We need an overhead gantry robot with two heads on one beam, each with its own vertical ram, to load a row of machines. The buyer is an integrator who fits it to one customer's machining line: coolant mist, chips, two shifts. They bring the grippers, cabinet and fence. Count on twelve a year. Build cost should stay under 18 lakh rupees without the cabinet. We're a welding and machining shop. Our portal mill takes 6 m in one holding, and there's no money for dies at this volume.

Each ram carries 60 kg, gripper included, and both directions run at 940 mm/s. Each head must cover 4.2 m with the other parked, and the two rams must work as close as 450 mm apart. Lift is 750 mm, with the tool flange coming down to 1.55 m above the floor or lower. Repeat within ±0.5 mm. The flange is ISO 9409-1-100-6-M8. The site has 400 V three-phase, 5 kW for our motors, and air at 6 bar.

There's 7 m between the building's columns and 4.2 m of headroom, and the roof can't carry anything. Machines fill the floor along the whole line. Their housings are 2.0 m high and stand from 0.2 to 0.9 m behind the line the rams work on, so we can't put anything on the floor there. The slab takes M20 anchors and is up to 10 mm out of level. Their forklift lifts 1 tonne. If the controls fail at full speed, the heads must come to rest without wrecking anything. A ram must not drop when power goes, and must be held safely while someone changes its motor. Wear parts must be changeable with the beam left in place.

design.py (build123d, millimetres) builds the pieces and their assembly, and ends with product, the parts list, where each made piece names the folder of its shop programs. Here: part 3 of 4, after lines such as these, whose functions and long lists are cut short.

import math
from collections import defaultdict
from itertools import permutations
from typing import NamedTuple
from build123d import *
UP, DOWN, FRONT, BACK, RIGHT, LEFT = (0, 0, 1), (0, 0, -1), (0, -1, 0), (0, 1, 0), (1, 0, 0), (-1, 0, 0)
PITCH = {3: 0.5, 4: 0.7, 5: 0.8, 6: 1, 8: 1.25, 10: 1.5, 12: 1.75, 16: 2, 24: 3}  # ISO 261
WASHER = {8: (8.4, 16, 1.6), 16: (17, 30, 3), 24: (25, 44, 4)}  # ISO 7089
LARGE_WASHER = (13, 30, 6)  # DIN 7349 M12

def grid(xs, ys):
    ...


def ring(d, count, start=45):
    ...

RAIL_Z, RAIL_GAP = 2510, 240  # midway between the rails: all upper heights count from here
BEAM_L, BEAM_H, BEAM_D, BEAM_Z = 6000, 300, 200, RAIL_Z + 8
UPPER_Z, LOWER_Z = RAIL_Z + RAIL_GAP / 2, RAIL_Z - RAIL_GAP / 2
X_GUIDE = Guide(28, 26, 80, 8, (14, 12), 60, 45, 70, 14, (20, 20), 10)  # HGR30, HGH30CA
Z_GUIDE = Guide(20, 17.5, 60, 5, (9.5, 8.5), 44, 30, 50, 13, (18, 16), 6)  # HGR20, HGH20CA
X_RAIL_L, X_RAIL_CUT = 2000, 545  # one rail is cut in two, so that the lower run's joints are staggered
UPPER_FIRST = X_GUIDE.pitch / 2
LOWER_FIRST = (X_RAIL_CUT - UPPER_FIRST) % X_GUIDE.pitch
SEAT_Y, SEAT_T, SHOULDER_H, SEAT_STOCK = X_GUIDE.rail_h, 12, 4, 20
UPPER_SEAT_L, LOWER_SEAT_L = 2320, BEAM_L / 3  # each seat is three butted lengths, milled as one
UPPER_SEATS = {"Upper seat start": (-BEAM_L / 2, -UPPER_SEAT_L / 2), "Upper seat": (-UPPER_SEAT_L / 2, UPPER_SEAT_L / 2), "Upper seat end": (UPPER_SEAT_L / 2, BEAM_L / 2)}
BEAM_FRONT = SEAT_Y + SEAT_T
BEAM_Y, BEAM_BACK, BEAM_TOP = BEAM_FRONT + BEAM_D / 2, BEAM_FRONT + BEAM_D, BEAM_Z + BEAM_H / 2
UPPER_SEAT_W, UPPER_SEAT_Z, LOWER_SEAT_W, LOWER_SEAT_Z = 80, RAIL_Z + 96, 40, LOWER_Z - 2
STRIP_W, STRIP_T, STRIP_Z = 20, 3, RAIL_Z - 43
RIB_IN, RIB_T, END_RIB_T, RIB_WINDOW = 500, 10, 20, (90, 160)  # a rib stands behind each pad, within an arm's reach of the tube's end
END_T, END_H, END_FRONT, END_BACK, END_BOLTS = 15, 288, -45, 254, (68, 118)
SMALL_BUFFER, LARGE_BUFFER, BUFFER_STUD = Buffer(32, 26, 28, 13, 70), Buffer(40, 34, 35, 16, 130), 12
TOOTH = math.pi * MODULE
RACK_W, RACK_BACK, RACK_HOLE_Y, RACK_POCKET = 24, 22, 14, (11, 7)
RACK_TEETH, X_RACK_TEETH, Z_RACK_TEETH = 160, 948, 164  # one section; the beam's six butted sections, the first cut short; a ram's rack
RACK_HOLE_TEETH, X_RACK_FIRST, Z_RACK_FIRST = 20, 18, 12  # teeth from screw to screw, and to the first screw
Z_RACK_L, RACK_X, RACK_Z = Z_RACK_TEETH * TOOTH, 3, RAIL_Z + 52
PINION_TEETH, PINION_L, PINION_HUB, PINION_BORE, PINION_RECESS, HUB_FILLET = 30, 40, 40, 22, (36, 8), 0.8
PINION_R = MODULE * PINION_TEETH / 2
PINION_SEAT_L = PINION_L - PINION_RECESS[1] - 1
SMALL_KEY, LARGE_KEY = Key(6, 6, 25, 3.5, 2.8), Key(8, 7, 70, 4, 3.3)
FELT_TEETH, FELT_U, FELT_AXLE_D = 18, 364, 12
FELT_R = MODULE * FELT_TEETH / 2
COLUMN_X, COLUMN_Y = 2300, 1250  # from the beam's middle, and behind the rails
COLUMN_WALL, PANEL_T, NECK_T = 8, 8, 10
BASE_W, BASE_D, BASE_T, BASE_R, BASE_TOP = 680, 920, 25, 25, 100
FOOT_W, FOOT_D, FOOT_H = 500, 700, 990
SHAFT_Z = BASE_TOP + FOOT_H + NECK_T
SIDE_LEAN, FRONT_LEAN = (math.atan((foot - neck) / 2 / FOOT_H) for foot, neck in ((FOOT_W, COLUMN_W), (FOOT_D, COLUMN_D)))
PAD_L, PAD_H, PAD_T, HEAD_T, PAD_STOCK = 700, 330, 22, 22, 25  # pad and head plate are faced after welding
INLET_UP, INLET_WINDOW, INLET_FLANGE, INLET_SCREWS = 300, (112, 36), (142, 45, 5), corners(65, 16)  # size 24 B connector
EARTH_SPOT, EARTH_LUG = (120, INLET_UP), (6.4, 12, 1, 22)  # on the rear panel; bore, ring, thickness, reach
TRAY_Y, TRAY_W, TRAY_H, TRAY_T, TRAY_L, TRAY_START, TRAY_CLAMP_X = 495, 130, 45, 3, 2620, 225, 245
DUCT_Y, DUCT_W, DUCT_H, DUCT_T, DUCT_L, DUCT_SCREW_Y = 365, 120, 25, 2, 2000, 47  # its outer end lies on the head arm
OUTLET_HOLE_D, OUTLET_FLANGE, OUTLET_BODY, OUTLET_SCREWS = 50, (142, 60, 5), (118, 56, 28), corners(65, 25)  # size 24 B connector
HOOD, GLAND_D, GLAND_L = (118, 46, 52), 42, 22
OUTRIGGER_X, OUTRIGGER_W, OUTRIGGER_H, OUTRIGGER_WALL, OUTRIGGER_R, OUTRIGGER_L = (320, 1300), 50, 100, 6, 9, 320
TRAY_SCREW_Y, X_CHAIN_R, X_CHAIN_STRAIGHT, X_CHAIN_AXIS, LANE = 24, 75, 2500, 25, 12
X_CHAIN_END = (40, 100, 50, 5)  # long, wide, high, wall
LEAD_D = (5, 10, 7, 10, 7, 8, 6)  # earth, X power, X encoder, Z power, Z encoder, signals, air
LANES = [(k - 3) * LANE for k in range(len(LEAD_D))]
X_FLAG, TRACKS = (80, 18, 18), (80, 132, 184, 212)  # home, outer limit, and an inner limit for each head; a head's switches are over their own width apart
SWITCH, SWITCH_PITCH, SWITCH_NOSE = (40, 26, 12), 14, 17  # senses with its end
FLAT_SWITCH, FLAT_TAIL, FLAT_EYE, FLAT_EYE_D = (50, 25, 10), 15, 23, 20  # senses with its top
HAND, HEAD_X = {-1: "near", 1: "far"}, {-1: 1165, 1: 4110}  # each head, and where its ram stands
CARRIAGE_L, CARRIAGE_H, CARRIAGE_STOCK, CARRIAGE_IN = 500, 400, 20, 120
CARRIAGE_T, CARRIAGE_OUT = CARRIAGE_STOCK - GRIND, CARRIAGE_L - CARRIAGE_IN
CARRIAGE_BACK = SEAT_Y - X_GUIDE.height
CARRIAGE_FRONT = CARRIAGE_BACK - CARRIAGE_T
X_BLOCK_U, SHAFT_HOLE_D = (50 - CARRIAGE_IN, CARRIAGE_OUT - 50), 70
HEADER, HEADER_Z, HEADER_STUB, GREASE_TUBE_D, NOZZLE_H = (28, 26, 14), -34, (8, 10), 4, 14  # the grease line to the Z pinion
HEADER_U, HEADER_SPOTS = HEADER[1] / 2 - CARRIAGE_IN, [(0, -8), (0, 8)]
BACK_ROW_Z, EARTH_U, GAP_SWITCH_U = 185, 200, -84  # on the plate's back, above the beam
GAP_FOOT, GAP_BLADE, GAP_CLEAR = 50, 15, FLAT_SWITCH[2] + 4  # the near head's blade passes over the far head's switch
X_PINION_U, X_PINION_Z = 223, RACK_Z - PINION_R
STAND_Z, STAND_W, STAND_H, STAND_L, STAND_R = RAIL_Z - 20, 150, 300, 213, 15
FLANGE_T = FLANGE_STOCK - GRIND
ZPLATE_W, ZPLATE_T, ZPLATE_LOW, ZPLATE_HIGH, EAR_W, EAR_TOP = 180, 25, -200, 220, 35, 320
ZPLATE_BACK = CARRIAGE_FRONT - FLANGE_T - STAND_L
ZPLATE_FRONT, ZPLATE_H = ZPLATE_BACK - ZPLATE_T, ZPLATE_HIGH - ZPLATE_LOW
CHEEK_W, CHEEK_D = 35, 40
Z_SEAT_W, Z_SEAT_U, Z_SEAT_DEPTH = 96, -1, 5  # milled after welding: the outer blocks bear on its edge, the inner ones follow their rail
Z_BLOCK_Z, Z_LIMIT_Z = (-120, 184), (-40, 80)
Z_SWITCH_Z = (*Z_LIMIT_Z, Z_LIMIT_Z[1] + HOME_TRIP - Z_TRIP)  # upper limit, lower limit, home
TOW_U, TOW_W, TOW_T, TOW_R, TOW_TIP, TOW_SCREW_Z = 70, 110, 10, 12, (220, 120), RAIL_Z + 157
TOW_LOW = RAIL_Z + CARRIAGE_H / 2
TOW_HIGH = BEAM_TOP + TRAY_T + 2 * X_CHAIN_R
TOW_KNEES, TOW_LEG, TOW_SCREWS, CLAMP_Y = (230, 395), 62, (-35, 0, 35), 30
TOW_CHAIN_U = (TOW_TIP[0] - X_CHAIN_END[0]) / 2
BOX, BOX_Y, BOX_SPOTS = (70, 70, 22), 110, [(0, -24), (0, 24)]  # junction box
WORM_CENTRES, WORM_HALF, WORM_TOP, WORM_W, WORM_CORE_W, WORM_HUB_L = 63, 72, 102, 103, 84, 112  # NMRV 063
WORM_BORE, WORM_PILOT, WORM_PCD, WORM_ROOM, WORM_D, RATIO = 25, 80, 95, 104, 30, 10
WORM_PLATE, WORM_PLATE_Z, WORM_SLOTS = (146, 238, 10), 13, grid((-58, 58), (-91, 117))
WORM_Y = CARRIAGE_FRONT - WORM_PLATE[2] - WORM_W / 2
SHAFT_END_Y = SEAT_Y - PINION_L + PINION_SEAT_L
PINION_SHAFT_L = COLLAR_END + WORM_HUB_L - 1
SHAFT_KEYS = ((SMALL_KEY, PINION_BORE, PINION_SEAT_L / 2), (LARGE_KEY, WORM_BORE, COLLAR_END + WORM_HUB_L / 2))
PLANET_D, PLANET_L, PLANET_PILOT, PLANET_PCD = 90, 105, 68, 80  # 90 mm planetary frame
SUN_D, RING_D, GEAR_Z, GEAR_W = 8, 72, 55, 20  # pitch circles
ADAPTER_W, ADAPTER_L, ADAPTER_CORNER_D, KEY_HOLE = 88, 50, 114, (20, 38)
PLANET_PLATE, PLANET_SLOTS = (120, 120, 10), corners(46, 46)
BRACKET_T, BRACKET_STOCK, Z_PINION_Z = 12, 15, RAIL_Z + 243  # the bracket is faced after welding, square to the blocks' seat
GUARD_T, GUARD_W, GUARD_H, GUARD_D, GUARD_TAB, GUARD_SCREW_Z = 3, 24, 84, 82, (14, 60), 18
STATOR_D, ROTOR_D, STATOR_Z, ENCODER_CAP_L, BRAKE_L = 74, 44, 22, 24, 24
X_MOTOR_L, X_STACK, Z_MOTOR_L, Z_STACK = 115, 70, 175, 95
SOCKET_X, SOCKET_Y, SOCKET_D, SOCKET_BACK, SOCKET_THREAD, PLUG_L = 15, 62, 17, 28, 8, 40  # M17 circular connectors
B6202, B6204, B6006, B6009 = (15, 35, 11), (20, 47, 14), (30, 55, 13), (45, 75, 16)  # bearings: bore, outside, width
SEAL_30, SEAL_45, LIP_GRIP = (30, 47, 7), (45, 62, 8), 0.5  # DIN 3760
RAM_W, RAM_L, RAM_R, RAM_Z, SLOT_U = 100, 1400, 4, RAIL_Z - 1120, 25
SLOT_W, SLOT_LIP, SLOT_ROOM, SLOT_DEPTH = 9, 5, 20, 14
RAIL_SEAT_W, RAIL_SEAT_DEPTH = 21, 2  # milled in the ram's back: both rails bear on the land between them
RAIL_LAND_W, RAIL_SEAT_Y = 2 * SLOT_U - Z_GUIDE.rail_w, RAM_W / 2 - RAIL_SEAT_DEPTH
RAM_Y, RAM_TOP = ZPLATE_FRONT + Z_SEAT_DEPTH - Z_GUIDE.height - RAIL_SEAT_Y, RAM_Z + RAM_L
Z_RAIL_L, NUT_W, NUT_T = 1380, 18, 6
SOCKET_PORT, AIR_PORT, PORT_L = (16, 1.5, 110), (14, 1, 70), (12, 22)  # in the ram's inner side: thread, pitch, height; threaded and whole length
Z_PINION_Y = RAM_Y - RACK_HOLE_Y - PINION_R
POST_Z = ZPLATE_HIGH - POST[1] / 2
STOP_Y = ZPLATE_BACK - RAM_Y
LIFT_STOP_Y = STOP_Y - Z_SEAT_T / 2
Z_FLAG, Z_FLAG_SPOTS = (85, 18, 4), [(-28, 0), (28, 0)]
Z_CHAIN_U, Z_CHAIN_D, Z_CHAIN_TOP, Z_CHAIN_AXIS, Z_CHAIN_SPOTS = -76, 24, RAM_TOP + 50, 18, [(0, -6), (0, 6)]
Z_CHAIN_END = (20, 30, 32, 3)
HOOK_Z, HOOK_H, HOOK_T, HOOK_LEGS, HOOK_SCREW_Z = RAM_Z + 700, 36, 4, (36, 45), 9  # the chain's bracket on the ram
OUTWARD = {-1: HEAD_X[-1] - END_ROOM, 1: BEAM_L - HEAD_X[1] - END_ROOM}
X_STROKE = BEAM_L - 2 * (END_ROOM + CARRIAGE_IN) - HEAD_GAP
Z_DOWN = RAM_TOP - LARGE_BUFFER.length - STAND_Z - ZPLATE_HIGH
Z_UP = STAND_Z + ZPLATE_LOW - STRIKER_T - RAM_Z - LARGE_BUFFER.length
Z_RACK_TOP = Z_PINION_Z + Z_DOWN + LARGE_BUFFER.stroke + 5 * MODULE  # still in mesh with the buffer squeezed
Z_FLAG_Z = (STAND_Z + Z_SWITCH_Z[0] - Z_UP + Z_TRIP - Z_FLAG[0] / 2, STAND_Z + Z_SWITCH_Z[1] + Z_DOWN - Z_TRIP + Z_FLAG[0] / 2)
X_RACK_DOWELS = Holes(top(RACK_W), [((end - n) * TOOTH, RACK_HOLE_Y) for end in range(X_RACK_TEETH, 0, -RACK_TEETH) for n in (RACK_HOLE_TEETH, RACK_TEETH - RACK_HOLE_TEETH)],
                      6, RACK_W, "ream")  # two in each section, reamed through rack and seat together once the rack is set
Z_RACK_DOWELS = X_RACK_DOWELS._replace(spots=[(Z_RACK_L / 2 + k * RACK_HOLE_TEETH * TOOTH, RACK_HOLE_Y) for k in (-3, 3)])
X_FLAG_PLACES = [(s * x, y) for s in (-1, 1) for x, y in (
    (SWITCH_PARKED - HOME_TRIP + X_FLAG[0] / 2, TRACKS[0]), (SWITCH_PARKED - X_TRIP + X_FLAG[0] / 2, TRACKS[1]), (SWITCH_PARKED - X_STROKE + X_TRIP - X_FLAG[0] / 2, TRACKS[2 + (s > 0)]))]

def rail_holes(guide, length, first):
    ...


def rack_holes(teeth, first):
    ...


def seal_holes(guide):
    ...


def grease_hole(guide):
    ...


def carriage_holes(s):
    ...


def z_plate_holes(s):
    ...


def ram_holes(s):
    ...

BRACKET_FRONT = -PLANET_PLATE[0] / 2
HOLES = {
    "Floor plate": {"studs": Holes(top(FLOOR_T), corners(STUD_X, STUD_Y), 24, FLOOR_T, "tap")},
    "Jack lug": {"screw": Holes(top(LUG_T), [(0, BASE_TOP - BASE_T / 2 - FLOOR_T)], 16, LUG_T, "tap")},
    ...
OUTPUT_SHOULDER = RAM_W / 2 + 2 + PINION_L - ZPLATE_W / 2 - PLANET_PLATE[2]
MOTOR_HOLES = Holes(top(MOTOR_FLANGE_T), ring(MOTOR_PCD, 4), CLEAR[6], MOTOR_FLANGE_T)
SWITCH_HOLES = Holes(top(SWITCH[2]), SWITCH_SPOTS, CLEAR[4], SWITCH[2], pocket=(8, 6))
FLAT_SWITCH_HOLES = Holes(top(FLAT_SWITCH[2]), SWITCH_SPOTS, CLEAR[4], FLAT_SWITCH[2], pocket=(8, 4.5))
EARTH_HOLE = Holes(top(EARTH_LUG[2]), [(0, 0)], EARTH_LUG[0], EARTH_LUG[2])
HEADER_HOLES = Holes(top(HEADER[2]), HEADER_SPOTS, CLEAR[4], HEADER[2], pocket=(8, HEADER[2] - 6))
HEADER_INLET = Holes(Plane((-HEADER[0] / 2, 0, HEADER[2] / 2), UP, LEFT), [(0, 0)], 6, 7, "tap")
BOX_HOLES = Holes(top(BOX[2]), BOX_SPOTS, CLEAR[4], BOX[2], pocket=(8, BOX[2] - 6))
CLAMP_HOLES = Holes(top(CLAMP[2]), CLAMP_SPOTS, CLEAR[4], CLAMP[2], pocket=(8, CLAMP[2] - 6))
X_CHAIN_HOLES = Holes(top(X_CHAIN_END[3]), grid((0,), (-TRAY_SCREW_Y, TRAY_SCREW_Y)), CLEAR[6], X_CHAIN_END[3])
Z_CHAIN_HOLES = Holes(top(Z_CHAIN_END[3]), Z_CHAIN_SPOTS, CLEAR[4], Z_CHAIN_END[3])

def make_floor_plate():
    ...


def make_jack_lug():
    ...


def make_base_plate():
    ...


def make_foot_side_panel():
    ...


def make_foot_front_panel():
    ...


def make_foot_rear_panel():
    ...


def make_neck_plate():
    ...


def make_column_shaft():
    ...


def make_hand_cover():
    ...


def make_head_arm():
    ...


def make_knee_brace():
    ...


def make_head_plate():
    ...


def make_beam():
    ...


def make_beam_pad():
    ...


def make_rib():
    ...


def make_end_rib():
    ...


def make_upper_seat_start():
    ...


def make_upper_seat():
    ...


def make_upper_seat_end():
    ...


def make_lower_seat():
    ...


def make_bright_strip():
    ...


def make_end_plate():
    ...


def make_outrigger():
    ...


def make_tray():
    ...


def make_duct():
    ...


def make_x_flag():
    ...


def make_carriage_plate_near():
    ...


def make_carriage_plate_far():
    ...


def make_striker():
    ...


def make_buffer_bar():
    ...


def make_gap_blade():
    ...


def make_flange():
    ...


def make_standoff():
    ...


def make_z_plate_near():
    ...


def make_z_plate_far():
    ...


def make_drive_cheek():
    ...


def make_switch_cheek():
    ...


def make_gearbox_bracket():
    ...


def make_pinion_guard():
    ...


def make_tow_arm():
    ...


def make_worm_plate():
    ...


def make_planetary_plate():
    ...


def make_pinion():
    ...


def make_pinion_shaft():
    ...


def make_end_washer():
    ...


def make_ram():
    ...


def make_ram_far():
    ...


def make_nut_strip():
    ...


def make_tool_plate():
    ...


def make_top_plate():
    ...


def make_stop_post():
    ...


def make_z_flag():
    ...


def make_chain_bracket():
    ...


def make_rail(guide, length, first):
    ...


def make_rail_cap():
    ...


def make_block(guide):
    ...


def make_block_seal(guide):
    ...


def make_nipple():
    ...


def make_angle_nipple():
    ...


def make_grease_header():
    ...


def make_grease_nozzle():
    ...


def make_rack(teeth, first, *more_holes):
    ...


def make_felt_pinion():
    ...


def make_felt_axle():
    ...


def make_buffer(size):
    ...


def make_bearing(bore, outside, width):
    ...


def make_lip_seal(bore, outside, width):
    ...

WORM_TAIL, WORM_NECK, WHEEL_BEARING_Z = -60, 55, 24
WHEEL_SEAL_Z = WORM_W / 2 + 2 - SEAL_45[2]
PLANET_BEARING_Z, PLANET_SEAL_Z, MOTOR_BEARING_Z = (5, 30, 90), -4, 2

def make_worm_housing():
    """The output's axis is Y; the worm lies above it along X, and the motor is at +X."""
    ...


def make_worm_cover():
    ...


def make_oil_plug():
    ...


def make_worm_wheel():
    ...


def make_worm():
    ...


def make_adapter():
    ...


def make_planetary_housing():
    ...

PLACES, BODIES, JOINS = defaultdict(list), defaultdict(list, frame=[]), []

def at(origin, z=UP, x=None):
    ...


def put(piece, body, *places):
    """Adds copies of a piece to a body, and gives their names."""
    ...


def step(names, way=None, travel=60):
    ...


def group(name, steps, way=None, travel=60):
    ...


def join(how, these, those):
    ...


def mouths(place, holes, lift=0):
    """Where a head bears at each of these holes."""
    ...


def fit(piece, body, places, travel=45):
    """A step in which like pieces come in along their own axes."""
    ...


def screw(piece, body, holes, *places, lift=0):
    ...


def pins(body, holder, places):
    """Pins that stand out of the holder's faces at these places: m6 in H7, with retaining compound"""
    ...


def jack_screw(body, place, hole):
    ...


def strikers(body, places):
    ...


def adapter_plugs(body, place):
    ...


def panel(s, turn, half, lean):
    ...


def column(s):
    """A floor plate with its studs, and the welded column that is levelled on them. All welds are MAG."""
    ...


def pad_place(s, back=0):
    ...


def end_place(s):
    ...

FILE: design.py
def beam():
    """The welded beam goes onto the head plates, and takes its rails and rack against their shoulders. The ribs are fillet welded through the open ends."""
    f, mid = "frame", BEAM_L / 2
    tube = put("Beam", f, at((mid, BEAM_Y, BEAM_Z)))
    ribs = put("Rib", f, *[at((x, BEAM_Y, BEAM_Z), RIGHT) for x in (RIB_IN, BEAM_L - RIB_IN - RIB_T)])
    ends = put("End rib", f, *[at((x, BEAM_Y, BEAM_Z), RIGHT) for x in (0, BEAM_L - END_RIB_T)])
    bars = [*[(name, mid, UPPER_SEAT_Z) for name in UPPER_SEATS], *[("Lower seat", k * LOWER_SEAT_L, LOWER_SEAT_Z) for k in range(3)], ("Bright strip", mid, STRIP_Z)]
    strips = [put(name, f, at((x, BEAM_FRONT, z), FRONT))[0] for name, x, z in bars]
    pads = put("Beam pad", f, pad_place(-1), pad_place(1))
    outriggers = put("Outrigger", f, *[at((mid + s * x, BEAM_BACK, BEAM_TOP - OUTRIGGER_H / 2)) for s in (-1, 1) for x in OUTRIGGER_X])
    join("weld", ribs + ends + strips + pads + outriggers, tube)
    steps = group("beam", [step(tube), step(ribs[:1], LEFT, RIB_IN + 60), step(ribs[1:], RIGHT, RIB_IN + 60), step(ends[:1], LEFT), step(ends[1:], RIGHT),
                           *[step([strip], FRONT) for strip in strips], step(pads + outriggers, BACK)], FRONT, 400)
    heads, holes = [pad_place(s, PAD_T) for s in (-1, 1)], HOLES["Head plate"]
    dowels = screw("Dowel 12x40", f, holes["dowels"], *heads, lift=-40)
    steps += [screw("Washer M16", f, holes["bolts"], *heads), screw("Bolt M16x45", f, holes["bolts"], *heads, lift=WASHER[16][2]),
              *[screw(piece, f, HOLES["Beam pad"][HAND[s]], pad_place(s), lift=lift) for s in HAND for piece, lift in (("Large washer", 0), ("Bolt M12x20", LARGE_WASHER[2]))], dowels]
    for k, dowel in enumerate(dowels["put"]):
        join("press", [dowel], [pads[k // 2]])  # m6 in H7, with retaining compound
    rails = [*[("X rail", k * X_RAIL_L, UPPER_Z, X_RAIL_L, UPPER_FIRST) for k in range(3)],
             ("X rail start", 0, LOWER_Z, X_RAIL_CUT, LOWER_FIRST),
             *[("X rail", X_RAIL_CUT + k * X_RAIL_L, LOWER_Z, X_RAIL_L, UPPER_FIRST) for k in range(2)],
             ("X rail end", X_RAIL_CUT + 2 * X_RAIL_L, LOWER_Z, X_RAIL_L - X_RAIL_CUT, UPPER_FIRST)]
    for piece, x, z, length, first in rails:
        seat, holes = at((x, SEAT_Y, z), FRONT), rail_holes(X_GUIDE, length, first)
        steps += [fit(piece, f, [seat]), screw("Screw M8x25", f, holes, seat), screw("Rail cap", f, holes, seat, lift=X_GUIDE.pocket[1])]
        join("press", steps[-1]["put"], steps[-3]["put"])  # the caps are sold oversize, and drawn as driven in
    seat = at((RACK_X, SEAT_Y, RACK_Z), FRONT)
    rack, dowels = fit("X rack", f, [seat]), screw("Dowel 6x32", f, X_RACK_DOWELS, seat, lift=-32)
    join("press", dowels["put"], rack["put"])  # m6 in H7, with retaining compound
    return [*steps, rack, screw("Rack screw", f, rack_holes(X_RACK_TEETH, X_RACK_FIRST), seat), dowels]


def block(axis, guide, body, place, way, travel, greased_from=None):
    """A ball block comes with its two end seals screwed on, and takes its nipple before it goes on the rail."""
    steps = [step(put(f"{axis} block", body, place))]
    for turn in (0, 180):
        seal = place * Rot(0, 0, turn) * Pos((guide.body_l + guide.seal_l) / 2, 0, 0)
        steps += [step(put(f"{axis} block seal", body, seal), tuple(Plane(seal).x_dir)), screw("Screw M3x14", body, seal_holes(guide), seal)]
    mouth = Plane(mouths(place * Pos((guide.body_l + guide.seal_l) / 2, 0, 0), grease_hole(guide))[0])
    steps.append(fit("Angle nipple" if greased_from else "Grease nipple", body, [at(mouth.origin, mouth.z_dir, greased_from)], 15))
    return group(f"{steps[0]['put'][0]} with seals", steps, way, travel)


def under_rack(x, radius):
    """The place of a pinion that meshes with the X rack at x."""
    angle = math.pi / 2 + (x - RACK_X) % TOOTH / radius
    return at((x, SEAT_Y, RACK_Z - radius), FRONT, (math.cos(angle), 0, math.sin(angle)))


def end_screw(body, place):
    return [fit("End washer", body, [place]), screw("Sunk screw M6x20", body, HOLES["End washer"]["screw"], place)]


def key_step(piece, body, place, key, d, z):
    return step(put(piece, body, place * Plane((d / 2 - key.shaft, 0, z), UP, RIGHT).location), tuple(Plane(place).x_dir), 8)


def pinion(body, place):
    """The pinion goes over its key, and its end screw, with thread locker, clamps it against the shaft's shoulder."""
    return [step(put("Pinion", body, place), tuple(-Plane(place).z_dir)), *end_screw(body, place * Pos(0, 0, PINION_RECESS[1]) * Rot(180, 0, 0))]


def motor(axis, n, place, length, stack):
    """A servo motor goes onto its adapter, and takes its two plugs."""
    c, r, way = f"carriage {n}", f"{axis}{n} rotor", Plane(place).z_dir
    parts = (put(f"{axis} motor case", c, place) + put(f"{axis} motor stator", c, place * Pos(0, 0, STATOR_Z)) + put(f"{axis} motor rotor", r, place)
             + put(f"{axis} motor front bearing", c, place * Pos(0, 0, MOTOR_BEARING_Z)) + put(f"{axis} motor rear bearing", c, place * Pos(0, 0, length - 3 - B6202[2]))
             + put(f"{axis} motor encoder", c, place * Pos(0, 0, length)))
    if axis == "Z":
        parts += put("Brake disc", r, place * Pos(0, 0, STATOR_Z + stack + 10)) + put("Brake magnet", c, place * Pos(0, 0, STATOR_Z + stack + 15.2))
    return [step(parts, tuple(way)), screw("Screw M6x20", c, MOTOR_HOLES, place),
            fit("Plug", c, [place * Pos(k * SOCKET_X, SOCKET_Y, length - SOCKET_BACK) * Rot(180, 0, 0) for k in (-1, 1)], 15)]


def carriage(s):
    """Blocks, carriage plate, end plate and the X drive of one head."""
    n, x, out, inward = (3 + s) // 2, HEAD_X[s], (s, 0, 0), (-s, 0, 0)
    c, shaft_body, holes = f"carriage {n}", f"X{n} pinion", carriage_holes(s)
    plate, end, steps = at((x, CARRIAGE_BACK, RAIL_Z), FRONT), end_place(s), []
    for u, z in grid(X_BLOCK_U, (UPPER_Z, LOWER_Z)):
        place = at((x + s * u, SEAT_Y, z), FRONT, inward)
        greased_from = None if u < 0 else UP if z > RAIL_Z else DOWN  # the outer blocks' nipples lie behind the plate
        steps += block("X", X_GUIDE, c, place, out, OUTWARD[s] + CARRIAGE_L + 60, greased_from)
    felt = under_rack(x + s * FELT_U, FELT_R)
    carrier, header = put(f"Carriage plate {HAND[s]}", c, plate), at((x + s * HEADER_U, CARRIAGE_BACK, RAIL_Z + HEADER_Z), BACK, UP)
    bench = [step(carrier), pins(c, carrier, [m * Rot(180, 0, 0) for m in mouths(plate, holes["block pins"], -CARRIAGE_T)]), pins(c, carrier, mouths(plate, holes["jack pin"])),
             step(put("Felt axle", c, felt) + put("Felt pinion", f"felt {n}", felt), BACK), screw("Grease nipple", c, holes["felt"], plate),
             *strikers(c, mouths(plate, holes["strikers"])),
             fit("Grease header", c, [header]), screw("Screw M4x12", c, HEADER_HOLES, header),
             fit("Angle nipple", c, [at(mouths(header, HEADER_INLET)[0].position, DOWN, inward)], 15)]
    steps += [*group(f"carriage plate {n}", bench, FRONT, 80),
              screw("Carriage screw", c, holes["blocks"], plate),
              step(put("End plate", "frame", end), out)]
    outer = [m.position + Vector(min(s, 0) * END_T, 0, 0) for m in mouths(end, HOLES["End plate"]["bolts"])]
    inner = [m.position - Vector(max(s, 0) * END_T, 0, 0) for m in mouths(end, HOLES["End plate"]["buffers"])]
    steps += [fit("End screw", "frame", [at(p, out) for p in outer]), fit("X buffer", "frame", [at(p, inward) for p in inner], 20)]
    if "bar" in holes:  # its buffers meet the edges of the far head's plate and flange
        bar = at((x + CARRIAGE_IN, CARRIAGE_FRONT, STAND_Z), RIGHT)
        steps += [fit("Buffer bar", c, [bar]), screw("Screw M8x35", c, HOLES["Buffer bar"]["screws"], bar), screw("Mid buffer", c, HOLES["Buffer bar"]["buffers"], bar)]

    gear = under_rack(x + s * X_PINION_U, PINION_R)
    shaft, centre = gear * Pos(0, 0, SEAT_Y - SHAFT_END_Y), Vector(x + s * X_PINION_U, WORM_Y, X_PINION_Z)
    worm = at(centre + Vector(0, 0, WORM_CENTRES), out, (0, s, 0))
    sides = [at(centre, way) for way in (FRONT, BACK)]
    gearbox = (put("Worm housing", c, at(centre, UP, out)) + put("Worm cover", c, *sides) + put("Oil plug", c, at(centre + Vector(0, 0, WORM_TOP)))
               + put("Wheel bearing", c, *[p * Pos(0, 0, WHEEL_BEARING_Z) for p in sides]) + put("Wheel seal", c, *[p * Pos(0, 0, WHEEL_SEAL_Z) for p in sides])
               + put("Worm wheel", shaft_body, gear * Pos(0, 0, SEAT_Y - WORM_Y)) + put("Worm", f"X{n} rotor", worm)
               + put("Worm tail bearing", c, worm * Pos(0, 0, WORM_TAIL)) + put("Worm input bearing", c, worm * Pos(0, 0, WORM_NECK))
               + put("Worm seal", c, worm * Pos(0, 0, WORM_HALF)) + put("Worm adapter", c, worm * Pos(0, 0, WORM_HALF)))
    mount = at((centre.X, CARRIAGE_FRONT - WORM_PLATE[2], centre.Z), BACK, LEFT)
    keyed_shaft = [step(put("Pinion shaft", shaft_body, shaft)), key_step("Key 6x6x25", shaft_body, shaft, *SHAFT_KEYS[0]), key_step("Key 8x7x70", shaft_body, shaft, *SHAFT_KEYS[1]),
                   *pinion(shaft_body, gear)]
    join("press", [f"Pinion-{n}"], [f"Pinion shaft-{n}"])  # on the bench, with the bare shaft standing on the anvil
    shaft_group, shaft_in = group(f"pinion shaft {n}", keyed_shaft, BACK, 150)
    drive = [step(gearbox), *adapter_plugs(c, worm * Pos(0, 0, WORM_HALF)), fit("Worm plate", c, [mount]), screw("Sunk screw M8x20", c, HOLES["Worm plate"]["gearbox"], mount),
             shaft_in, *end_screw(shaft_body, shaft * Pos(0, 0, PINION_SHAFT_L + 1))]
    return [*steps, shaft_group, *group(f"X drive {n}", drive, FRONT, 120), jack_screw(c, mount, HOLES["Worm plate"]["jack"]),
            screw("Washer M8", c, holes["gearbox"], plate, lift=WORM_PLATE[2]),
            screw("Screw M8x25", c, holes["gearbox"], plate, lift=WORM_PLATE[2] + WASHER[8][2]),
            *motor("X", n, worm * Pos(0, 0, WORM_HALF + ADAPTER_L), X_MOTOR_L, X_STACK)]


def standoff(s):
    """The steps that build the welded stand-off."""
    x, c, cheek_u = HEAD_X[s], f"carriage {(3 + s) // 2}", (ZPLATE_W - CHEEK_W) / 2
    plate_place, bracket_place = at((x, ZPLATE_BACK, STAND_Z), FRONT), at((x + s * (ZPLATE_W / 2 - BRACKET_T), Z_PINION_Y, Z_PINION_Z), (s, 0, 0))
    tube_place = at((x, CARRIAGE_FRONT - FLANGE_T, STAND_Z))
    flange, tube = put("Flange", c, at((x, CARRIAGE_FRONT, STAND_Z), FRONT)), put("Standoff", c, tube_place)
    plate, bracket = put(f"Z plate {HAND[s]}", c, plate_place), put("Gearbox bracket", c, bracket_place)
    drive_cheek = put("Drive cheek", c, at((x + s * cheek_u, ZPLATE_FRONT, STAND_Z), FRONT))
    switch_cheek = put("Switch cheek", c, at((x - s * cheek_u, ZPLATE_FRONT, STAND_Z), FRONT))
    post = put("Stop post", c, at((x, ZPLATE_BACK, STAND_Z + POST_Z), BACK, LEFT))
    join("weld", tube, flange + plate + post)
    join("weld", drive_cheek + switch_cheek + bracket + post, plate)
    join("weld", bracket, drive_cheek)
    return [step(flange), step(tube, FRONT), step(plate, FRONT), step(drive_cheek + switch_cheek, FRONT), step(bracket, FRONT), step(post, UP),
            pins(c, bracket, mouths(bracket_place, HOLES["Gearbox bracket"]["jack pin"])), *strikers(c, mouths(plate_place, z_plate_holes(s)["striker"])),
            screw("Edge plug", c, z_plate_holes(s)["plugs"], plate_place), fit("Lock bolt", c, mouths(tube_place, HOLES["Standoff"]["lock bolt"]), 70)]

def ram(s):
    """The ram is built on the bench; its blocks run onto the rails before the top plate closes them."""
    n, x, out, inward = (3 + s) // 2, HEAD_X[s], (s, 0, 0), (-s, 0, 0)
    r, side_x, rail_z, holes = f"ram {n}", x - s * RAM_W / 2, RAM_Z + (RAM_L - Z_RAIL_L) / 2, ram_holes(s)
    place, tool, cap = at((x, RAM_Y, RAM_Z)), at((x, RAM_Y, RAM_Z), DOWN, LEFT), at((x, RAM_Y, RAM_TOP))
    rails = [at((x + u, RAM_Y + RAIL_SEAT_Y, rail_z), BACK, UP) for u in (-SLOT_U, SLOT_U)]
    rack = at((x + s * RAM_W / 2, RAM_Y - RACK_HOLE_Y, Z_RACK_TOP - (Z_RACK_L if s < 0 else 0)), out, (0, 0, -s))
    flags = [at((side_x, RAM_Y + SLOT_U, z), inward, UP) for z in Z_FLAG_Z]
    hook = at((side_x, RAM_Y - RAM_W / 2, HOOK_Z), inward, (0, 0, -s))
    chain_end = at((x + s * Z_CHAIN_U, RAM_Y - RAM_W / 2 + HOOK_T, HOOK_Z), BACK, UP)
    nuts = [m for flag in flags for m in mouths(flag, HOLES["Z flag"]["screws"], -Z_FLAG[2] - SLOT_LIP)] + mouths(hook, HOLES["Chain bracket"]["ram"], -HOOK_T - SLOT_LIP)
    profile, dowels = put("Ram far" if s > 0 else "Ram", r, place), screw("Dowel 6x32", r, Z_RACK_DOWELS, rack, lift=-32)
    join("press", dowels["put"], [f"Z rack-{n}"])  # m6 in H7, with retaining compound
    seats = [at((x + u, RAM_Y + RAIL_SEAT_Y, STAND_Z + z), BACK, UP if z > 0 else DOWN) for u, z in grid((-SLOT_U, SLOT_U), Z_BLOCK_Z)]
    guides, bush = [block("Z", Z_GUIDE, f"carriage {n}", seat, UP, 500, BACK) for seat in seats], screw("Ram bush", r, holes["leads"], place)
    join("snap", bush["put"], profile)
    bench = [step(profile), step(put("Nut strip", r, *[p * Pos(0, 0, RAIL_SEAT_DEPTH - SLOT_LIP - NUT_T) for p in rails]), UP, RAM_L),
             fit("Z rail", r, rails), screw("Screw M5x20", r, rail_holes(Z_GUIDE, Z_RAIL_L, Z_GUIDE.pitch / 2), *rails),
             fit("Z rack", r, [rack]), screw("Rack screw", r, rack_holes(Z_RACK_TEETH, Z_RACK_FIRST), rack), dowels,
             step(put("Slot nut", r, *nuts), UP, RAM_L),
             fit("Z flag", r, flags), screw("Sunk screw M4x16", r, HOLES["Z flag"]["screws"], *flags),
             fit("Chain bracket", r, [hook]), screw("Screw M4x16", r, HOLES["Chain bracket"]["ram"], hook),
             step(put("Z chain end", r, chain_end), inward), screw("Screw M4x8", r, Z_CHAIN_HOLES, chain_end),
             bush, screw("Tool socket", r, holes["socket"], place), screw("Air coupling", r, holes["air coupling"], place),
             fit("Tool plate", r, [tool]), screw("Screw M8x30", r, HOLES["Tool plate"]["ram"], tool),
             fit("Lift buffer", r, [at((x, RAM_Y + LIFT_STOP_Y, RAM_Z))], 20),
             *[goes_on for _, goes_on in guides],
             fit("Top plate", r, [cap]), screw("Screw M8x30", r, HOLES["Top plate"]["ram"], cap), fit("Z buffer", r, [at((x, RAM_Y + STOP_Y, RAM_TOP), DOWN)], 20)]
    return [*[built for built, _ in guides], *group(f"ram {n}", bench, FRONT, 250)]


def z_unit(s):
    """The ram's blocks are laid in the stand-off's seat and tightened there, on their rails, through the open flange. The unit is then bolted and dowelled to the carriage."""
    n, x = (3 + s) // 2, HEAD_X[s]
    c, flange = f"carriage {n}", at((x, CARRIAGE_FRONT, STAND_Z), FRONT)
    *built, ram_in = ram(s)
    bench = [*standoff(s), ram_in, screw("Screw M5x25", c, z_plate_holes(s)["blocks"], at((x, ZPLATE_FRONT + Z_SEAT_DEPTH, STAND_Z), BACK, LEFT))]
    dowels = screw("Dowel 10x36", c, HOLES["Flange"]["dowels"], flange, lift=-36)
    join("press", dowels["put"], [f"Flange-{n}"])  # m6 in H7, with retaining compound
    return [*built, *group(f"Z unit {n}", bench, FRONT, 150), dowels, screw("Screw M12x35", c, HOLES["Flange"]["bolts"], flange)]


def z_drive(s):
    """The planetary gearbox takes its plate and pinion on the bench; the plate's jack screw sets the mesh."""
    n, x, out = (3 + s) // 2, HEAD_X[s], (s, 0, 0)
    c, output = f"carriage {n}", f"Z{n} pinion"
    origin, angle = (x + s * (ZPLATE_W / 2 + PLANET_PLATE[2]), Z_PINION_Y, Z_PINION_Z), (Z_RACK_TOP - Z_PINION_Z) % TOOTH / PINION_R
    case, carrier, mount = at(origin, out, (0, s, 0)), at(origin, out, (0, math.cos(angle), math.sin(angle))), at(origin, (-s, 0, 0))
    planets = [carrier * Pos(px, py, GEAR_Z) for px, py in ring((RING_D + SUN_D) / 2, 3, 0)]  # they also spin on their pins
    gearbox = (put("Planetary housing", c, case) + put("Planetary adapter", c, case * Pos(0, 0, PLANET_L))
               + put("Planetary bearing", c, *[case * Pos(0, 0, z) for z in PLANET_BEARING_Z])
               + put("Planetary seal", c, case * Pos(0, 0, PLANET_SEAL_Z + SEAL_30[2]) * Rot(180, 0, 0), case * Pos(0, 0, PLANET_L))
               + put("Planet carrier", output, carrier) + put("Planet", output, *planets) + put("Planet needles", output, *planets) + put("Sun", f"Z{n} rotor", case))
    bench = [step(gearbox), *adapter_plugs(c, case * Pos(0, 0, PLANET_L)), key_step("Key 6x6x25", output, carrier, SMALL_KEY, PINION_BORE, OUTPUT_SHOULDER - PINION_SEAT_L / 2),
             fit("Planetary plate", c, [mount], 60), screw("Sunk screw M6x20", c, HOLES["Planetary plate"]["gearbox"], mount),
             *pinion(output, carrier * Pos(0, 0, OUTPUT_SHOULDER - PINION_L))]
    guard = at((x + s * (ZPLATE_W / 2 - GUARD_W - GUARD_TAB[0]), Z_PINION_Y + BRACKET_FRONT - GUARD_T, Z_PINION_Z), BACK, out)
    return [*group(f"Z drive {n}", bench, out, 80), jack_screw(c, mount, HOLES["Planetary plate"]["jack"]),
            fit("Washer M8", c, [case * Pos(*p) for p in PLANET_SLOTS], 10), fit("Screw M8x22", c, [case * Pos(*p, WASHER[8][2]) for p in PLANET_SLOTS], 30),
            step(put("Pinion guard", c, guard), FRONT), screw("Screw M4x10", c, HOLES["Pinion guard"]["screws"], guard),
            screw("Grease nozzle", c, HOLES["Pinion guard"][HAND[s]], guard),
            *motor("Z", n, case * Pos(0, 0, PLANET_L + ADAPTER_L), Z_MOTOR_L, Z_STACK)]


def own_tracks(s):
    return TRACKS[0], TRACKS[1], TRACKS[2 + (s > 0)]


def fittings(s):
    """Duct, tray, tow arm, chain ends, switches and flags of one head."""
    n, x, out, f = (3 + s) // 2, HEAD_X[s], (s, 0, 0), "frame"
    c, mid, tow_x = f"carriage {n}", BEAM_L / 2, x + s * TOW_U
    tray, duct = (at((mid + s * TRAY_START, y, BEAM_TOP), UP, out) for y in (TRAY_Y, DUCT_Y))
    fixed_clamp = at((mid + s * TRAY_CLAMP_X, TRAY_Y, BEAM_TOP + TRAY_T), UP, FRONT)
    fixed_end, moving_end = at((mid + s * OUTRIGGER_X[0], TRAY_Y, BEAM_TOP + TRAY_T)), at((tow_x + s * TOW_CHAIN_U, TRAY_Y, TOW_HIGH))
    flags = [at((mid + fx, y, BEAM_TOP)) for fx, y in X_FLAG_PLACES if fx * s > 0]
    x_switches = [at((tow_x, y, TOW_LOW - TOW_T), DOWN, out) for y in own_tracks(s)]
    z_switches = [at((x - s * (ZPLATE_W - CHEEK_W) / 2, ZPLATE_FRONT - CHEEK_D, STAND_Z + z), FRONT, out) for z in Z_SWITCH_Z]
    clamp, box = at((tow_x, CLAMP_Y, TOW_LOW), UP, out), at((x, CARRIAGE_FRONT - FLANGE_T - BOX_Y, STAND_Z + STAND_H / 2))
    z_end = at((x + s * Z_CHAIN_U, ZPLATE_BACK - ZPLATE_T / 2, STAND_Z + ZPLATE_HIGH), UP, BACK)
    between, earth = (at((x + s * u, CARRIAGE_BACK, RAIL_Z + BACK_ROW_Z), BACK, (-s, 0, 0)) for u in (GAP_SWITCH_U, EARTH_U))
    blade = at((x + CARRIAGE_IN, CARRIAGE_BACK, RAIL_Z + BACK_ROW_Z - GAP_BLADE / 2))
    arm = [step(put("Tow arm", c, at((tow_x, 0, TOW_LOW)))), fit("X switch", c, x_switches), screw("Screw M4x12", c, FLAT_SWITCH_HOLES, *x_switches),
           fit("X chain end", c, [moving_end]), screw("Screw M6x12", c, X_CHAIN_HOLES, moving_end), fit("Cable clamp", c, [clamp]), screw("Screw M4x12", c, CLAMP_HOLES, clamp)]
    return [step(put("Duct", f, duct), (-s, 0, 1)), screw("Screw M6x10", f, HOLES["Duct"]["screws"], duct),
            fit("Tray", f, [tray]), screw("Screw M6x10", f, HOLES["Tray"]["screws"], tray),
            fit("Cable clamp", f, [fixed_clamp], 60), screw("Screw M4x12", f, CLAMP_HOLES, fixed_clamp),
            fit("X chain end", f, [fixed_end], 60), screw("Screw M6x16", f, X_CHAIN_HOLES, fixed_end),
            fit("X flag", f, flags), screw("Sunk screw M4x25", f, HOLES["X flag"]["screws"], *flags),
            *group(f"tow arm {n}", arm, UP, 100), screw("Carriage screw", c, carriage_holes(s)["tow"], at((x, CARRIAGE_BACK, RAIL_Z), FRONT)),
            fit("Junction box", c, [box]), screw("Screw M4x12", c, BOX_HOLES, box),
            fit("Z chain end", c, [z_end]), screw("Screw M4x10", c, Z_CHAIN_HOLES, z_end),
            fit("Z switch", c, z_switches, 100), screw("Screw M4x12", c, SWITCH_HOLES, *z_switches),
            fit("Earth lug", c, [earth]), screw("Earth screw", c, EARTH_HOLE, earth),
            *([fit("X switch", c, [between]), screw("Screw M4x12", c, FLAT_SWITCH_HOLES, between)] if s > 0 else
              [step(put("Gap blade", c, blade), BACK), screw("Screw M6x35", c, HOLES["Gap blade"]["screws"], blade)])]


# ======== Cables
def run(d, finish, *legs, radius=None):
    """A cable through legs (body, corner, corner, ...), its corners rounded to three diameters or the radius that a corner gives as its fourth number."""
    marks = [(body, Vector(*tuple(p)[:3]), tuple(p)[3] if len(tuple(p)) > 3 else radius or 3.2 * d) for body, *points in legs for p in points]
    ways = [(b[1] - a[1]).normalized() for a, b in zip(marks, marks[1:])]
    through = [(*marks[0][:2], ways[0])]
    for (body, p, r), a, b in zip(marks[1:], ways, ways[1:]):
        back = r * math.tan(math.radians(a.get_angle(b)) / 2)
        through += [(body, p - a * back, a), (body, p + b * back, b)]
    through.append((*marks[-1][:2], ways[-1]))
    apart = [q for q, before in zip(through, [None, *through]) if not before or (q[1] - before[1]).length > 0.5]
    return {"d": d, "finish": finish, "through": [[body, [round(v, 1) for v in p], [round(v, 3) for v in way]] for body, p, way in apart]}


def cables(s):
    n, mid = (3 + s) // 2, BEAM_L / 2
    c, r, column_x = f"carriage {n}", f"ram {n}", mid + s * COLUMN_X

    def head(u, y, z, *radius):
        return HEAD_X[s] + s * u, y, z, *radius

    low, high, on_arm, deck = BEAM_TOP + TRAY_T + X_CHAIN_AXIS, TOW_HIGH + X_CHAIN_AXIS, TOW_LOW + LANE / 2, STAND_Z + STAND_H / 2 + 8
    fixed_x, moving_u = mid + s * (OUTRIGGER_X[0] + X_CHAIN_END[0] / 2), TOW_U + TOW_TIP[0] / 2
    loop_u = (s * (fixed_x - HEAD_X[s]) + moving_u + X_CHAIN_STRAIGHT) / 2 + X_CHAIN_R
    box_back, box_front = (CARRIAGE_FRONT - FLANGE_T - BOX_Y + k * BOX[1] / 2 for k in (1, -1))
    x_plug, x_plug_z = X_PINION_U + WORM_HALF + ADAPTER_L + X_MOTOR_L - SOCKET_BACK - PLUG_L, X_PINION_Z + WORM_CENTRES + SOCKET_Y
    z_plug, z_plug_z = ZPLATE_W / 2 + PLANET_PLATE[2] + PLANET_L + ADAPTER_L + Z_MOTOR_L - SOCKET_BACK - PLUG_L, Z_PINION_Z + SOCKET_Y
    rise_y, fall_y, z_top = ZPLATE_BACK - ZPLATE_T / 2, RAM_Y - RAM_W / 2 + HOOK_T + Z_CHAIN_AXIS, STAND_Z + ZPLATE_HIGH
    z_chain_r, entry_z = (rise_y - fall_y) / 2, RAM_Z + HOLES["Ram"]["leads"].spots[0][0]

    def loop(y):
        return head(loop_u, y, low, X_CHAIN_R), head(loop_u, y, high, X_CHAIN_R)

    def z_loop(u):
        return head(u, rise_y, Z_CHAIN_TOP, z_chain_r), head(u, fall_y, Z_CHAIN_TOP, z_chain_r)

    def to_x_motor(u, k):
        y = WORM_Y + k * SOCKET_X
        return [(c, head(u, y, on_arm), head(u + 70, y, x_plug_z), head(x_plug, y, x_plug_z))]

    def to_z_motor(u, k):
        y, lane, behind, over = Z_PINION_Y + k * SOCKET_X, u - 20, ZPLATE_BACK + 40, z_plug_z + 12
        return [(c, head(u, -70, on_arm), head(lane, -130, deck), head(lane, behind, deck), head(lane, behind, over),
                 head(130, behind + k * LANE / 2, over), head(200 + k * LANE, y, z_plug_z), head(z_plug, y, z_plug_z))]

    def to_tool(k):
        """Up the Z chain, over its loop, into the ram and down to the port in its side."""
        u, port_z = Z_CHAIN_U + 5 * k, RAM_Z + (AIR_PORT if k > 0 else SOCKET_PORT)[2]
        return [(c, head(u, ZPLATE_BACK + 35, deck + 25), head(u, ZPLATE_BACK + 35, z_top + 12), head(u, rise_y, z_top + 12)),
                (r, *z_loop(u), head(u, fall_y, entry_z + 48), head(u - 10, RAM_Y + 4 * k, entry_z),
                 head(0, RAM_Y + 4 * k, entry_z), head(5 * k, RAM_Y, port_z), head(PORT_L[1] - RAM_W / 2, RAM_Y, port_z))]

    row_z, lug_y, earth_finish = RAIL_Z + BACK_ROW_Z, CARRIAGE_BACK + 3.5, "#a8b820 plastic"
    leads = [(earth_finish, lambda u: [(c, head(u, -5, on_arm), head(u + 28, -5, on_arm), head(u + 55, lug_y, row_z), head(EARTH_U - EARTH_LUG[3], lug_y, row_z))]),
             ("black rubber", lambda u: to_x_motor(u, 1)), ("black rubber", lambda u: to_x_motor(u, -1)),
             ("black rubber", lambda u: to_z_motor(u, 1)), ("black rubber", lambda u: to_z_motor(u, -1)),
             ("black rubber", lambda u: [(c, head(u, -65, on_arm), head(24, -100, deck + 3), head(24, box_back, deck + 3))]),
             ("white plastic", lambda u: [(c, head(u, -55, on_arm), head(-50, -100, deck + 25), head(Z_CHAIN_U + 5, -150, deck + 25)), *to_tool(1)])]
    lean = Vector(0, -math.cos(FRONT_LEAN), -math.sin(FRONT_LEAN))
    inlet = Vector(column_x, COLUMN_Y + FOOT_D / 2 - INLET_UP * math.sin(FRONT_LEAN), BASE_TOP + INLET_UP * math.cos(FRONT_LEAN)) + lean * 2 * PANEL_T
    gland_x, gland_z = COLUMN_X - HOOD[0] / 2 - GLAND_L, BEAM_TOP + OUTLET_BODY[2] + HOOD[2] / 2
    laid = BEAM_TOP + TRAY_T + LANE / 2
    out, rear = [], Plane(panel(s, 180, FOOT_D / 2, FRONT_LEAN))
    for d, lane, (finish, onward), (a, b, e) in zip(LEAD_D, LANES, leads, [(0, 0, 0), *permutations((-10, 0, 10))]):
        y, u, start = TRAY_Y + lane, TOW_U - lane, inlet + Vector(s * lane * 16 / LANE, 0, 0)
        riser = [(column_x + s * a, py + b, pz + e, 60) for py, pz in ((COLUMN_Y, SHAFT_Z - 300), (COLUMN_Y, BEAM_Z), (DUCT_Y, BEAM_Z))]
        out.append(run(d, finish, ("frame", start, start + lean * 200, *riser, (column_x + s * a, DUCT_Y + b, BEAM_TOP + OUTLET_FLANGE[2]))))
        turn_r = (TRAY_Y - DUCT_Y) / 2 + lane
        feed = [(gland_x, DUCT_Y + b, gland_z + e), (gland_x - 80, DUCT_Y + b, gland_z + e), (gland_x - 330, DUCT_Y - lane, laid),
                (TRAY_START - turn_r, DUCT_Y - lane, laid, turn_r), (TRAY_START - turn_r, y, laid, turn_r), (TRAY_CLAMP_X + 20, y, laid), (OUTRIGGER_X[0], y, low)]
        out.append(run(d, finish, ("frame", *[(mid + s * px, *rest) for px, *rest in feed], (fixed_x, y, low)),
                       (c, *loop(y), head(u, y, high), head(u, TOW_KNEES[1], TOW_HIGH + LANE), head(u, TOW_KNEES[0] - 5, on_arm)), *onward(u)))
    for k in (-1, 1):  # the side bands of the X energy chain
        y = TRAY_Y + k * X_CHAIN_END[1] / 2
        out.append(run(20, "black plastic", ("frame", (fixed_x, y, low)), (c, *loop(y), head(moving_u, y, high))))
    out.append(run(Z_CHAIN_D, "black plastic", (c, head(Z_CHAIN_U, rise_y, z_top + Z_CHAIN_END[2])),  # the Z energy chain
                   (r, *z_loop(Z_CHAIN_U), head(Z_CHAIN_U, fall_y, HOOK_Z + Z_CHAIN_END[0] / 2))))
    out.append(run(LEAD_D[0], earth_finish, ("frame", *[rear.from_local_coords((u, INLET_UP, PANEL_T + 3.5)) for u in (INLET_FLANGE[0] / 2, EARTH_SPOT[0] - EARTH_LUG[3])])))
    out.append(run(5, "black rubber", (c, head(-BOX[0] / 2, box_front + 55, deck + 6), head(Z_CHAIN_U - 5, box_front + 55, deck + 6)), *to_tool(-1)))
    header_y, header_top, edge_u, ear_u = CARRIAGE_BACK + HEADER[2] / 2, RAIL_Z + HEADER_Z + HEADER[0] / 2 + HEADER_STUB[1], -CARRIAGE_IN - 6, (ZPLATE_W - BRACKET_T) / 2
    nozzle_u, nozzle_z, roof = ZPLATE_W / 2 - GUARD_TAB[0] - GUARD_W / 2, Z_PINION_Z + GUARD_H / 2 + NOZZLE_H, STAND_Z + STAND_H / 2 + 3
    out.append(run(GREASE_TUBE_D, "white plastic", (
        c, head(HEADER_U, header_y, header_top), head(HEADER_U, header_y, header_top + 20), head(edge_u, header_y, header_top + 80), head(edge_u, -70, roof),
        head(nozzle_u, -70, roof), head(nozzle_u, ZPLATE_BACK + 5, roof), head(ear_u, ZPLATE_BACK + 5, nozzle_z + 16), head(ear_u, Z_PINION_Y + 20, nozzle_z + 16),
        head(nozzle_u, Z_PINION_Y, nozzle_z + 16), head(nozzle_u, Z_PINION_Y, nozzle_z))))
    tail, switch_z = SWITCH[0] - SWITCH_NOSE, TOW_LOW - TOW_T - FLAT_SWITCH[2] / 2
    for k, y in enumerate(own_tracks(s)):
        u = 8 - 6 * k
        out.append(run(4, "black rubber", (c, head(TOW_U - FLAT_TAIL, y, switch_z), head(u, y, switch_z), head(u, 25, TOW_LOW + 3), head(u, -48, TOW_LOW + 3),
                                           head(u, -80, deck), head(u, box_back, deck))))
    for k, z in enumerate(Z_SWITCH_Z):
        u, y = -(ZPLATE_W - CHEEK_W) / 2 - tail, ZPLATE_FRONT - CHEEK_D - SWITCH[2] / 2
        lane, port_y = u - 25 + 5 * k, box_front + 30 - 10 * k
        out.append(run(4, "black rubber", (c, head(u, y, STAND_Z + z), head(lane, y, STAND_Z + z), head(lane, y, z_top), head(lane, ZPLATE_BACK + 20, z_top),
                                           head(lane, port_y, deck), head(-BOX[0] / 2, port_y, deck))))
    if s > 0:
        u, y = GAP_SWITCH_U + FLAT_TAIL, CARRIAGE_BACK + FLAT_SWITCH[2] / 2
        out.append(run(4, "black rubber", (c, head(u, y, row_z), head(u + 15, y, row_z), head(-22, y, on_arm), head(-22, -48, on_arm), head(-22, -100, deck), head(-22, box_back, deck))))
    return out


# ======== The list of pieces
S235, GREEN, BLACKENED = "mild steel S235", "#4f9352 paint", "blackened steel"
WORM_UNIT, PLANET_UNIT = "worm gearbox NMRV 063, 10:1, with servo flange", "planetary gearbox, 90 mm, 10:1, 6 arcmin"
OUTLET_UNIT = "modular connector, size 24 B, 500 V 16 A, with earth contact and air module: base, and keyed, latched hood with cable gland"
X_MOTOR = "AC servo motor 400 V 1 kW, 3.2 N m, 3000 rpm, absolute encoder, PTC thermal protector"
Z_MOTOR = "AC servo motor 400 V 1.5 kW, 4.8 N m, 3000 rpm, absolute encoder, PTC thermal protector, 24 V brake 8 N m"


def made(names, material=S235, finish=GREEN):
    return {name: {"folder": name.lower().replace(" ", "_"), "material": material, "finish": finish} for name in names}


def bought(name, finish, grams, material="steel", threads=()):
    return {"bought": name, "finish": finish, "grams": grams, "material": material, **({"threads": list(threads)} if threads else {})}


def thread(male, d, z0, z1, x=0, y=0, pitch=None):
    return {"male": male, "d": d, "pitch": pitch or PITCH[d], "from": [x, y, z0], "to": [x, y, z1]}


def tapped(*groups):
    return [{"male": False, "d": h.d, "pitch": PITCH[h.d], "from": list(h.face.from_local_coords((x, y, 0))), "to": list(h.face.from_local_coords((x, y, -h.depth)))}
            for h in groups for x, y in h.spots]


def buffer(size, finish, grams):
    name = f"polyurethane buffer {size.d} x {size.length}, 90 Shore A, M8 stud, {size.joules} J over {size.stroke} mm in an emergency stop"
    return bought(name, finish, grams, "polyurethane", [thread(True, 8, 0, -BUFFER_STUD)])


def motor_pieces(axis, name, length, case, stator, rotor):
    sockets = [thread(True, SOCKET_D, length - SOCKET_BACK, length - SOCKET_BACK - SOCKET_THREAD, k * SOCKET_X, SOCKET_Y, 1) for k in (-1, 1)]
    return {f"{axis} motor case": bought(name, "black paint", case, "aluminium", sockets), f"{axis} motor stator": bought(name, "copper", stator),
            f"{axis} motor rotor": bought(name, "steel", rotor), f"{axis} motor front bearing": bought(name, "steel", 105),
            f"{axis} motor rear bearing": bought(name, "steel", 45), f"{axis} motor encoder": bought(name, "green plastic", 60, "plastic")}


def axes(s):
    """Joints, stops, couples and drives of one head."""
    n, x, c = (3 + s) // 2, HEAD_X[s], f"carriage {(3 + s) // 2}"
    X, Z = f"X{n}", f"Z{n}"
    outer, inner, pinion_x = s * OUTWARD[s], s * (OUTWARD[s] - X_STROKE), x + s * X_PINION_U

    def hinge(name, point, axis):
        return {"name": name, "type": "hinge", "on": c, "moves": name, "at": list(point), "axis": list(axis)}

    return {
        "joints": [{"name": X, "type": "slide", "on": "frame", "moves": c, "at": [x, 0, RAIL_Z], "axis": list(RIGHT), "range": sorted([outer, inner]), "after": {f"X{3 - n}": -s * OUTWARD[-s]}},
                   {"name": Z, "type": "slide", "on": c, "moves": f"ram {n}", "at": [x, RAM_Y, STAND_Z], "axis": list(UP), "range": [-Z_DOWN, Z_UP]},
                   hinge(f"{X} pinion", (pinion_x, WORM_Y, X_PINION_Z), FRONT), hinge(f"{X} rotor", (pinion_x, WORM_Y, X_PINION_Z + WORM_CENTRES), RIGHT),
                   hinge(f"{Z} pinion", (x + s * 120, Z_PINION_Y, Z_PINION_Z), RIGHT), hinge(f"{Z} rotor", (x + s * 260, Z_PINION_Y, Z_PINION_Z), RIGHT),
                   hinge(f"felt {n}", (x + s * FELT_U, SEAT_Y - RACK_W / 2, RACK_Z - FELT_R), FRONT)],
        "stops": [{"joint": X, "at": outer, "between": [f"Striker-{2 * n}", f"X buffer-{2 * n - 1}"]},
                  {"joint": X, "at": inner, "between": ["Mid buffer-1", "Carriage plate far-1"]},
                  {"joint": Z, "at": Z_UP, "between": [f"Lift buffer-{n}", f"Striker-{4 + n}"]},
                  {"joint": Z, "at": -Z_DOWN, "between": [f"Z buffer-{n}", f"Z plate {HAND[s]}-1"]}],
        "couples": [{"follows": f"{X} pinion", "drive": X, "ratio": math.degrees(1 / PINION_R), "between": [f"Pinion-{n}", "X rack-1"]},
                    {"follows": f"{X} rotor", "drive": f"{X} pinion", "ratio": RATIO, "between": [f"Worm-{n}", f"Worm wheel-{n}"], "unit": True},
                    {"follows": f"felt {n}", "drive": X, "ratio": math.degrees(1 / FELT_R), "between": [f"Felt pinion-{n}", "X rack-1"]},
                    {"follows": f"{Z} pinion", "drive": Z, "ratio": math.degrees(1 / PINION_R), "between": [f"Pinion-{n + 2}", f"Z rack-{n}"]},
                    {"follows": f"{Z} rotor", "drive": f"{Z} pinion", "ratio": RATIO, "between": [f"Sun-{n}", f"Planet-{3 * n}"], "unit": True}],
        # X: 3.2 N m x 10 x 0.8 on a 30 mm radius. Z: 4.8 N m x 10 x 0.94. The drives limit the peaks to 75 and 90 N m at the pinions.
        "drives": [{"joint": X, "by": [f"X motor stator-{n}", f"X motor rotor-{n}"], "rated": 850, "peak": 2500, "speed": 940},
                   {"joint": Z, "by": [f"Z motor stator-{n}", f"Z motor rotor-{n}"], "rated": 1500, "peak": 3000, "speed": 940, "brake": True}]}


if __name__ == "__main__":
    SIDES = (-1, 1)
    order = [*column(-1), *column(1), *beam(), *[st for build in (carriage, z_unit, z_drive, fittings) for s in SIDES for st in build(s)]]

    def copies(piece, shape):
        return [place * shape for place in PLACES[piece]]

    assembly = Compound(children=[
        *copies("Floor plate", make_floor_plate()),  # Floor plate
        *copies("Jack lug", make_jack_lug()),  # Jack lug
        *copies("Base plate", make_base_plate()),  # Base plate
        *copies("Foot side panel", make_foot_side_panel()),  # Foot side panel
        *copies("Foot front panel", make_foot_front_panel()),  # Foot front panel
        *copies("Foot rear panel", make_foot_rear_panel()),  # Foot rear panel
        *copies("Neck plate", make_neck_plate()),  # Neck plate
        *copies("Column shaft", make_column_shaft()),  # Column shaft
        *copies("Hand cover", make_hand_cover()),  # Hand cover
        *copies("Head arm", make_head_arm()),  # Head arm
        *copies("Knee brace", make_knee_brace()),  # Knee brace
        *copies("Head plate", make_head_plate()),  # Head plate
        *copies("Beam", make_beam()),  # Beam
        *copies("Beam pad", make_beam_pad()),  # Beam pad
        *copies("Rib", make_rib()),  # Rib
        *copies("End rib", make_end_rib()),  # End rib
        *copies("Upper seat start", make_upper_seat_start()),  # Upper seat start
        *copies("Upper seat", make_upper_seat()),  # Upper seat
        *copies("Upper seat end", make_upper_seat_end()),  # Upper seat end
        *copies("Lower seat", make_lower_seat()),  # Lower seat
        *copies("Bright strip", make_bright_strip()),  # Bright strip
        *copies("End plate", make_end_plate()),  # End plate
        *copies("Outrigger", make_outrigger()),  # Outrigger
        *copies("Tray", make_tray()),  # Tray
        *copies("Duct", make_duct()),  # Duct
        *copies("X flag", make_x_flag()),  # X flag
        *copies("Carriage plate near", make_carriage_plate_near()),  # Carriage plate near
        *copies("Carriage plate far", make_carriage_plate_far()),  # Carriage plate far
        *copies("Striker", make_striker()),  # Striker
        *copies("Buffer bar", make_buffer_bar()),  # Buffer bar
        *copies("Gap blade", make_gap_blade()),  # Gap blade
        *copies("Flange", make_flange()),  # Flange
        *copies("Standoff", make_standoff()),  # Standoff
        *copies("Z plate near", make_z_plate_near()),  # Z plate near
        *copies("Z plate far", make_z_plate_far()),  # Z plate far
        *copies("Drive cheek", make_drive_cheek()),  # Drive cheek
        *copies("Switch cheek", make_switch_cheek()),  # Switch cheek
        *copies("Gearbox bracket", make_gearbox_bracket()),  # Gearbox bracket
        *copies("Pinion guard", make_pinion_guard()),  # Pinion guard
        *copies("Tow arm", make_tow_arm()),  # Tow arm
        *copies("Worm plate", make_worm_plate()),  # Worm plate
        *copies("Planetary plate", make_planetary_plate()),  # Planetary plate
        *copies("Pinion", make_pinion()),  # Pinion
        *copies("Pinion shaft", make_pinion_shaft()),  # Pinion shaft
        *copies("End washer", make_end_washer()),  # End washer
        *copies("Ram", make_ram()),  # Ram
        *copies("Ram far", make_ram_far()),  # Ram far
        *copies("Nut strip", make_nut_strip()),  # Nut strip
        *copies("Tool plate", make_tool_plate()),  # Tool plate
        *copies("Top plate", make_top_plate()),  # Top plate
        *copies("Stop post", make_stop_post()),  # Stop post
        *copies("Z flag", make_z_flag()),  # Z flag
        *copies("Chain bracket", make_chain_bracket()),  # Chain bracket
        *copies("X rail", make_rail(X_GUIDE, X_RAIL_L, UPPER_FIRST)),  # X rail
        *copies("X rail start", make_rail(X_GUIDE, X_RAIL_CUT, LOWER_FIRST)),  # X rail start
        *copies("X rail end", make_rail(X_GUIDE, X_RAIL_L - X_RAIL_CUT, UPPER_FIRST)),  # X rail end
        *copies("Z rail", make_rail(Z_GUIDE, Z_RAIL_L, Z_GUIDE.pitch / 2)),  # Z rail
        *copies("Rail cap", make_rail_cap()),  # Rail cap
        *copies("X block", make_block(X_GUIDE)),  # X block
        *copies("X block seal", make_block_seal(X_GUIDE)),  # X block seal
        *copies("Z block", make_block(Z_GUIDE)),  # Z block
        *copies("Z block seal", make_block_seal(Z_GUIDE)),  # Z block seal
        *copies("Grease nipple", make_nipple()),  # Grease nipple
        *copies("Angle nipple", make_angle_nipple()),  # Angle nipple
        *copies("Grease header", make_grease_header()),  # Grease header
        *copies("Grease nozzle", make_grease_nozzle()),  # Grease nozzle
        *copies("X rack", make_rack(X_RACK_TEETH, X_RACK_FIRST, X_RACK_DOWELS)),  # X rack
        *copies("Z rack", make_rack(Z_RACK_TEETH, Z_RACK_FIRST, Z_RACK_DOWELS)),  # Z rack

        *copies("Felt pinion", make_felt_pinion()),  # Felt pinion
        *copies("Felt axle", make_felt_axle()),  # Felt axle
        *copies("X buffer", make_buffer(SMALL_BUFFER)),  # X buffer
        *copies("Mid buffer", make_buffer(LARGE_BUFFER)),  # Mid buffer
        *copies("Z buffer", make_buffer(LARGE_BUFFER)),  # Z buffer
        *copies("Lift buffer", make_buffer(LARGE_BUFFER)),  # Lift buffer
        *copies("Worm housing", make_worm_housing()),  # Worm housing
        *copies("Worm cover", make_worm_cover()),  # Worm cover
        *copies("Oil plug", make_oil_plug()),  # Oil plug
        *copies("Worm wheel", make_worm_wheel()),  # Worm wheel
        *copies("Worm", make_worm()),  # Worm
        *copies("Wheel bearing", make_bearing(*B6009)),  # Wheel bearing
        *copies("Wheel seal", make_lip_seal(*SEAL_45)),  # Wheel seal
        *copies("Worm tail bearing", make_bearing(*B6204)),  # Worm tail bearing
        *copies("Worm input bearing", make_bearing(*B6006)),  # Worm input bearing
        *copies("Worm seal", make_lip_seal(*SEAL_30)),  # Worm seal
        *copies("Worm adapter", make_adapter()),  # Worm adapter
        *copies("Planetary housing", make_planetary_housing()),  # Planetary housing
        *copies("Planetary adapter", make_adapter()),  # Planetary adapter
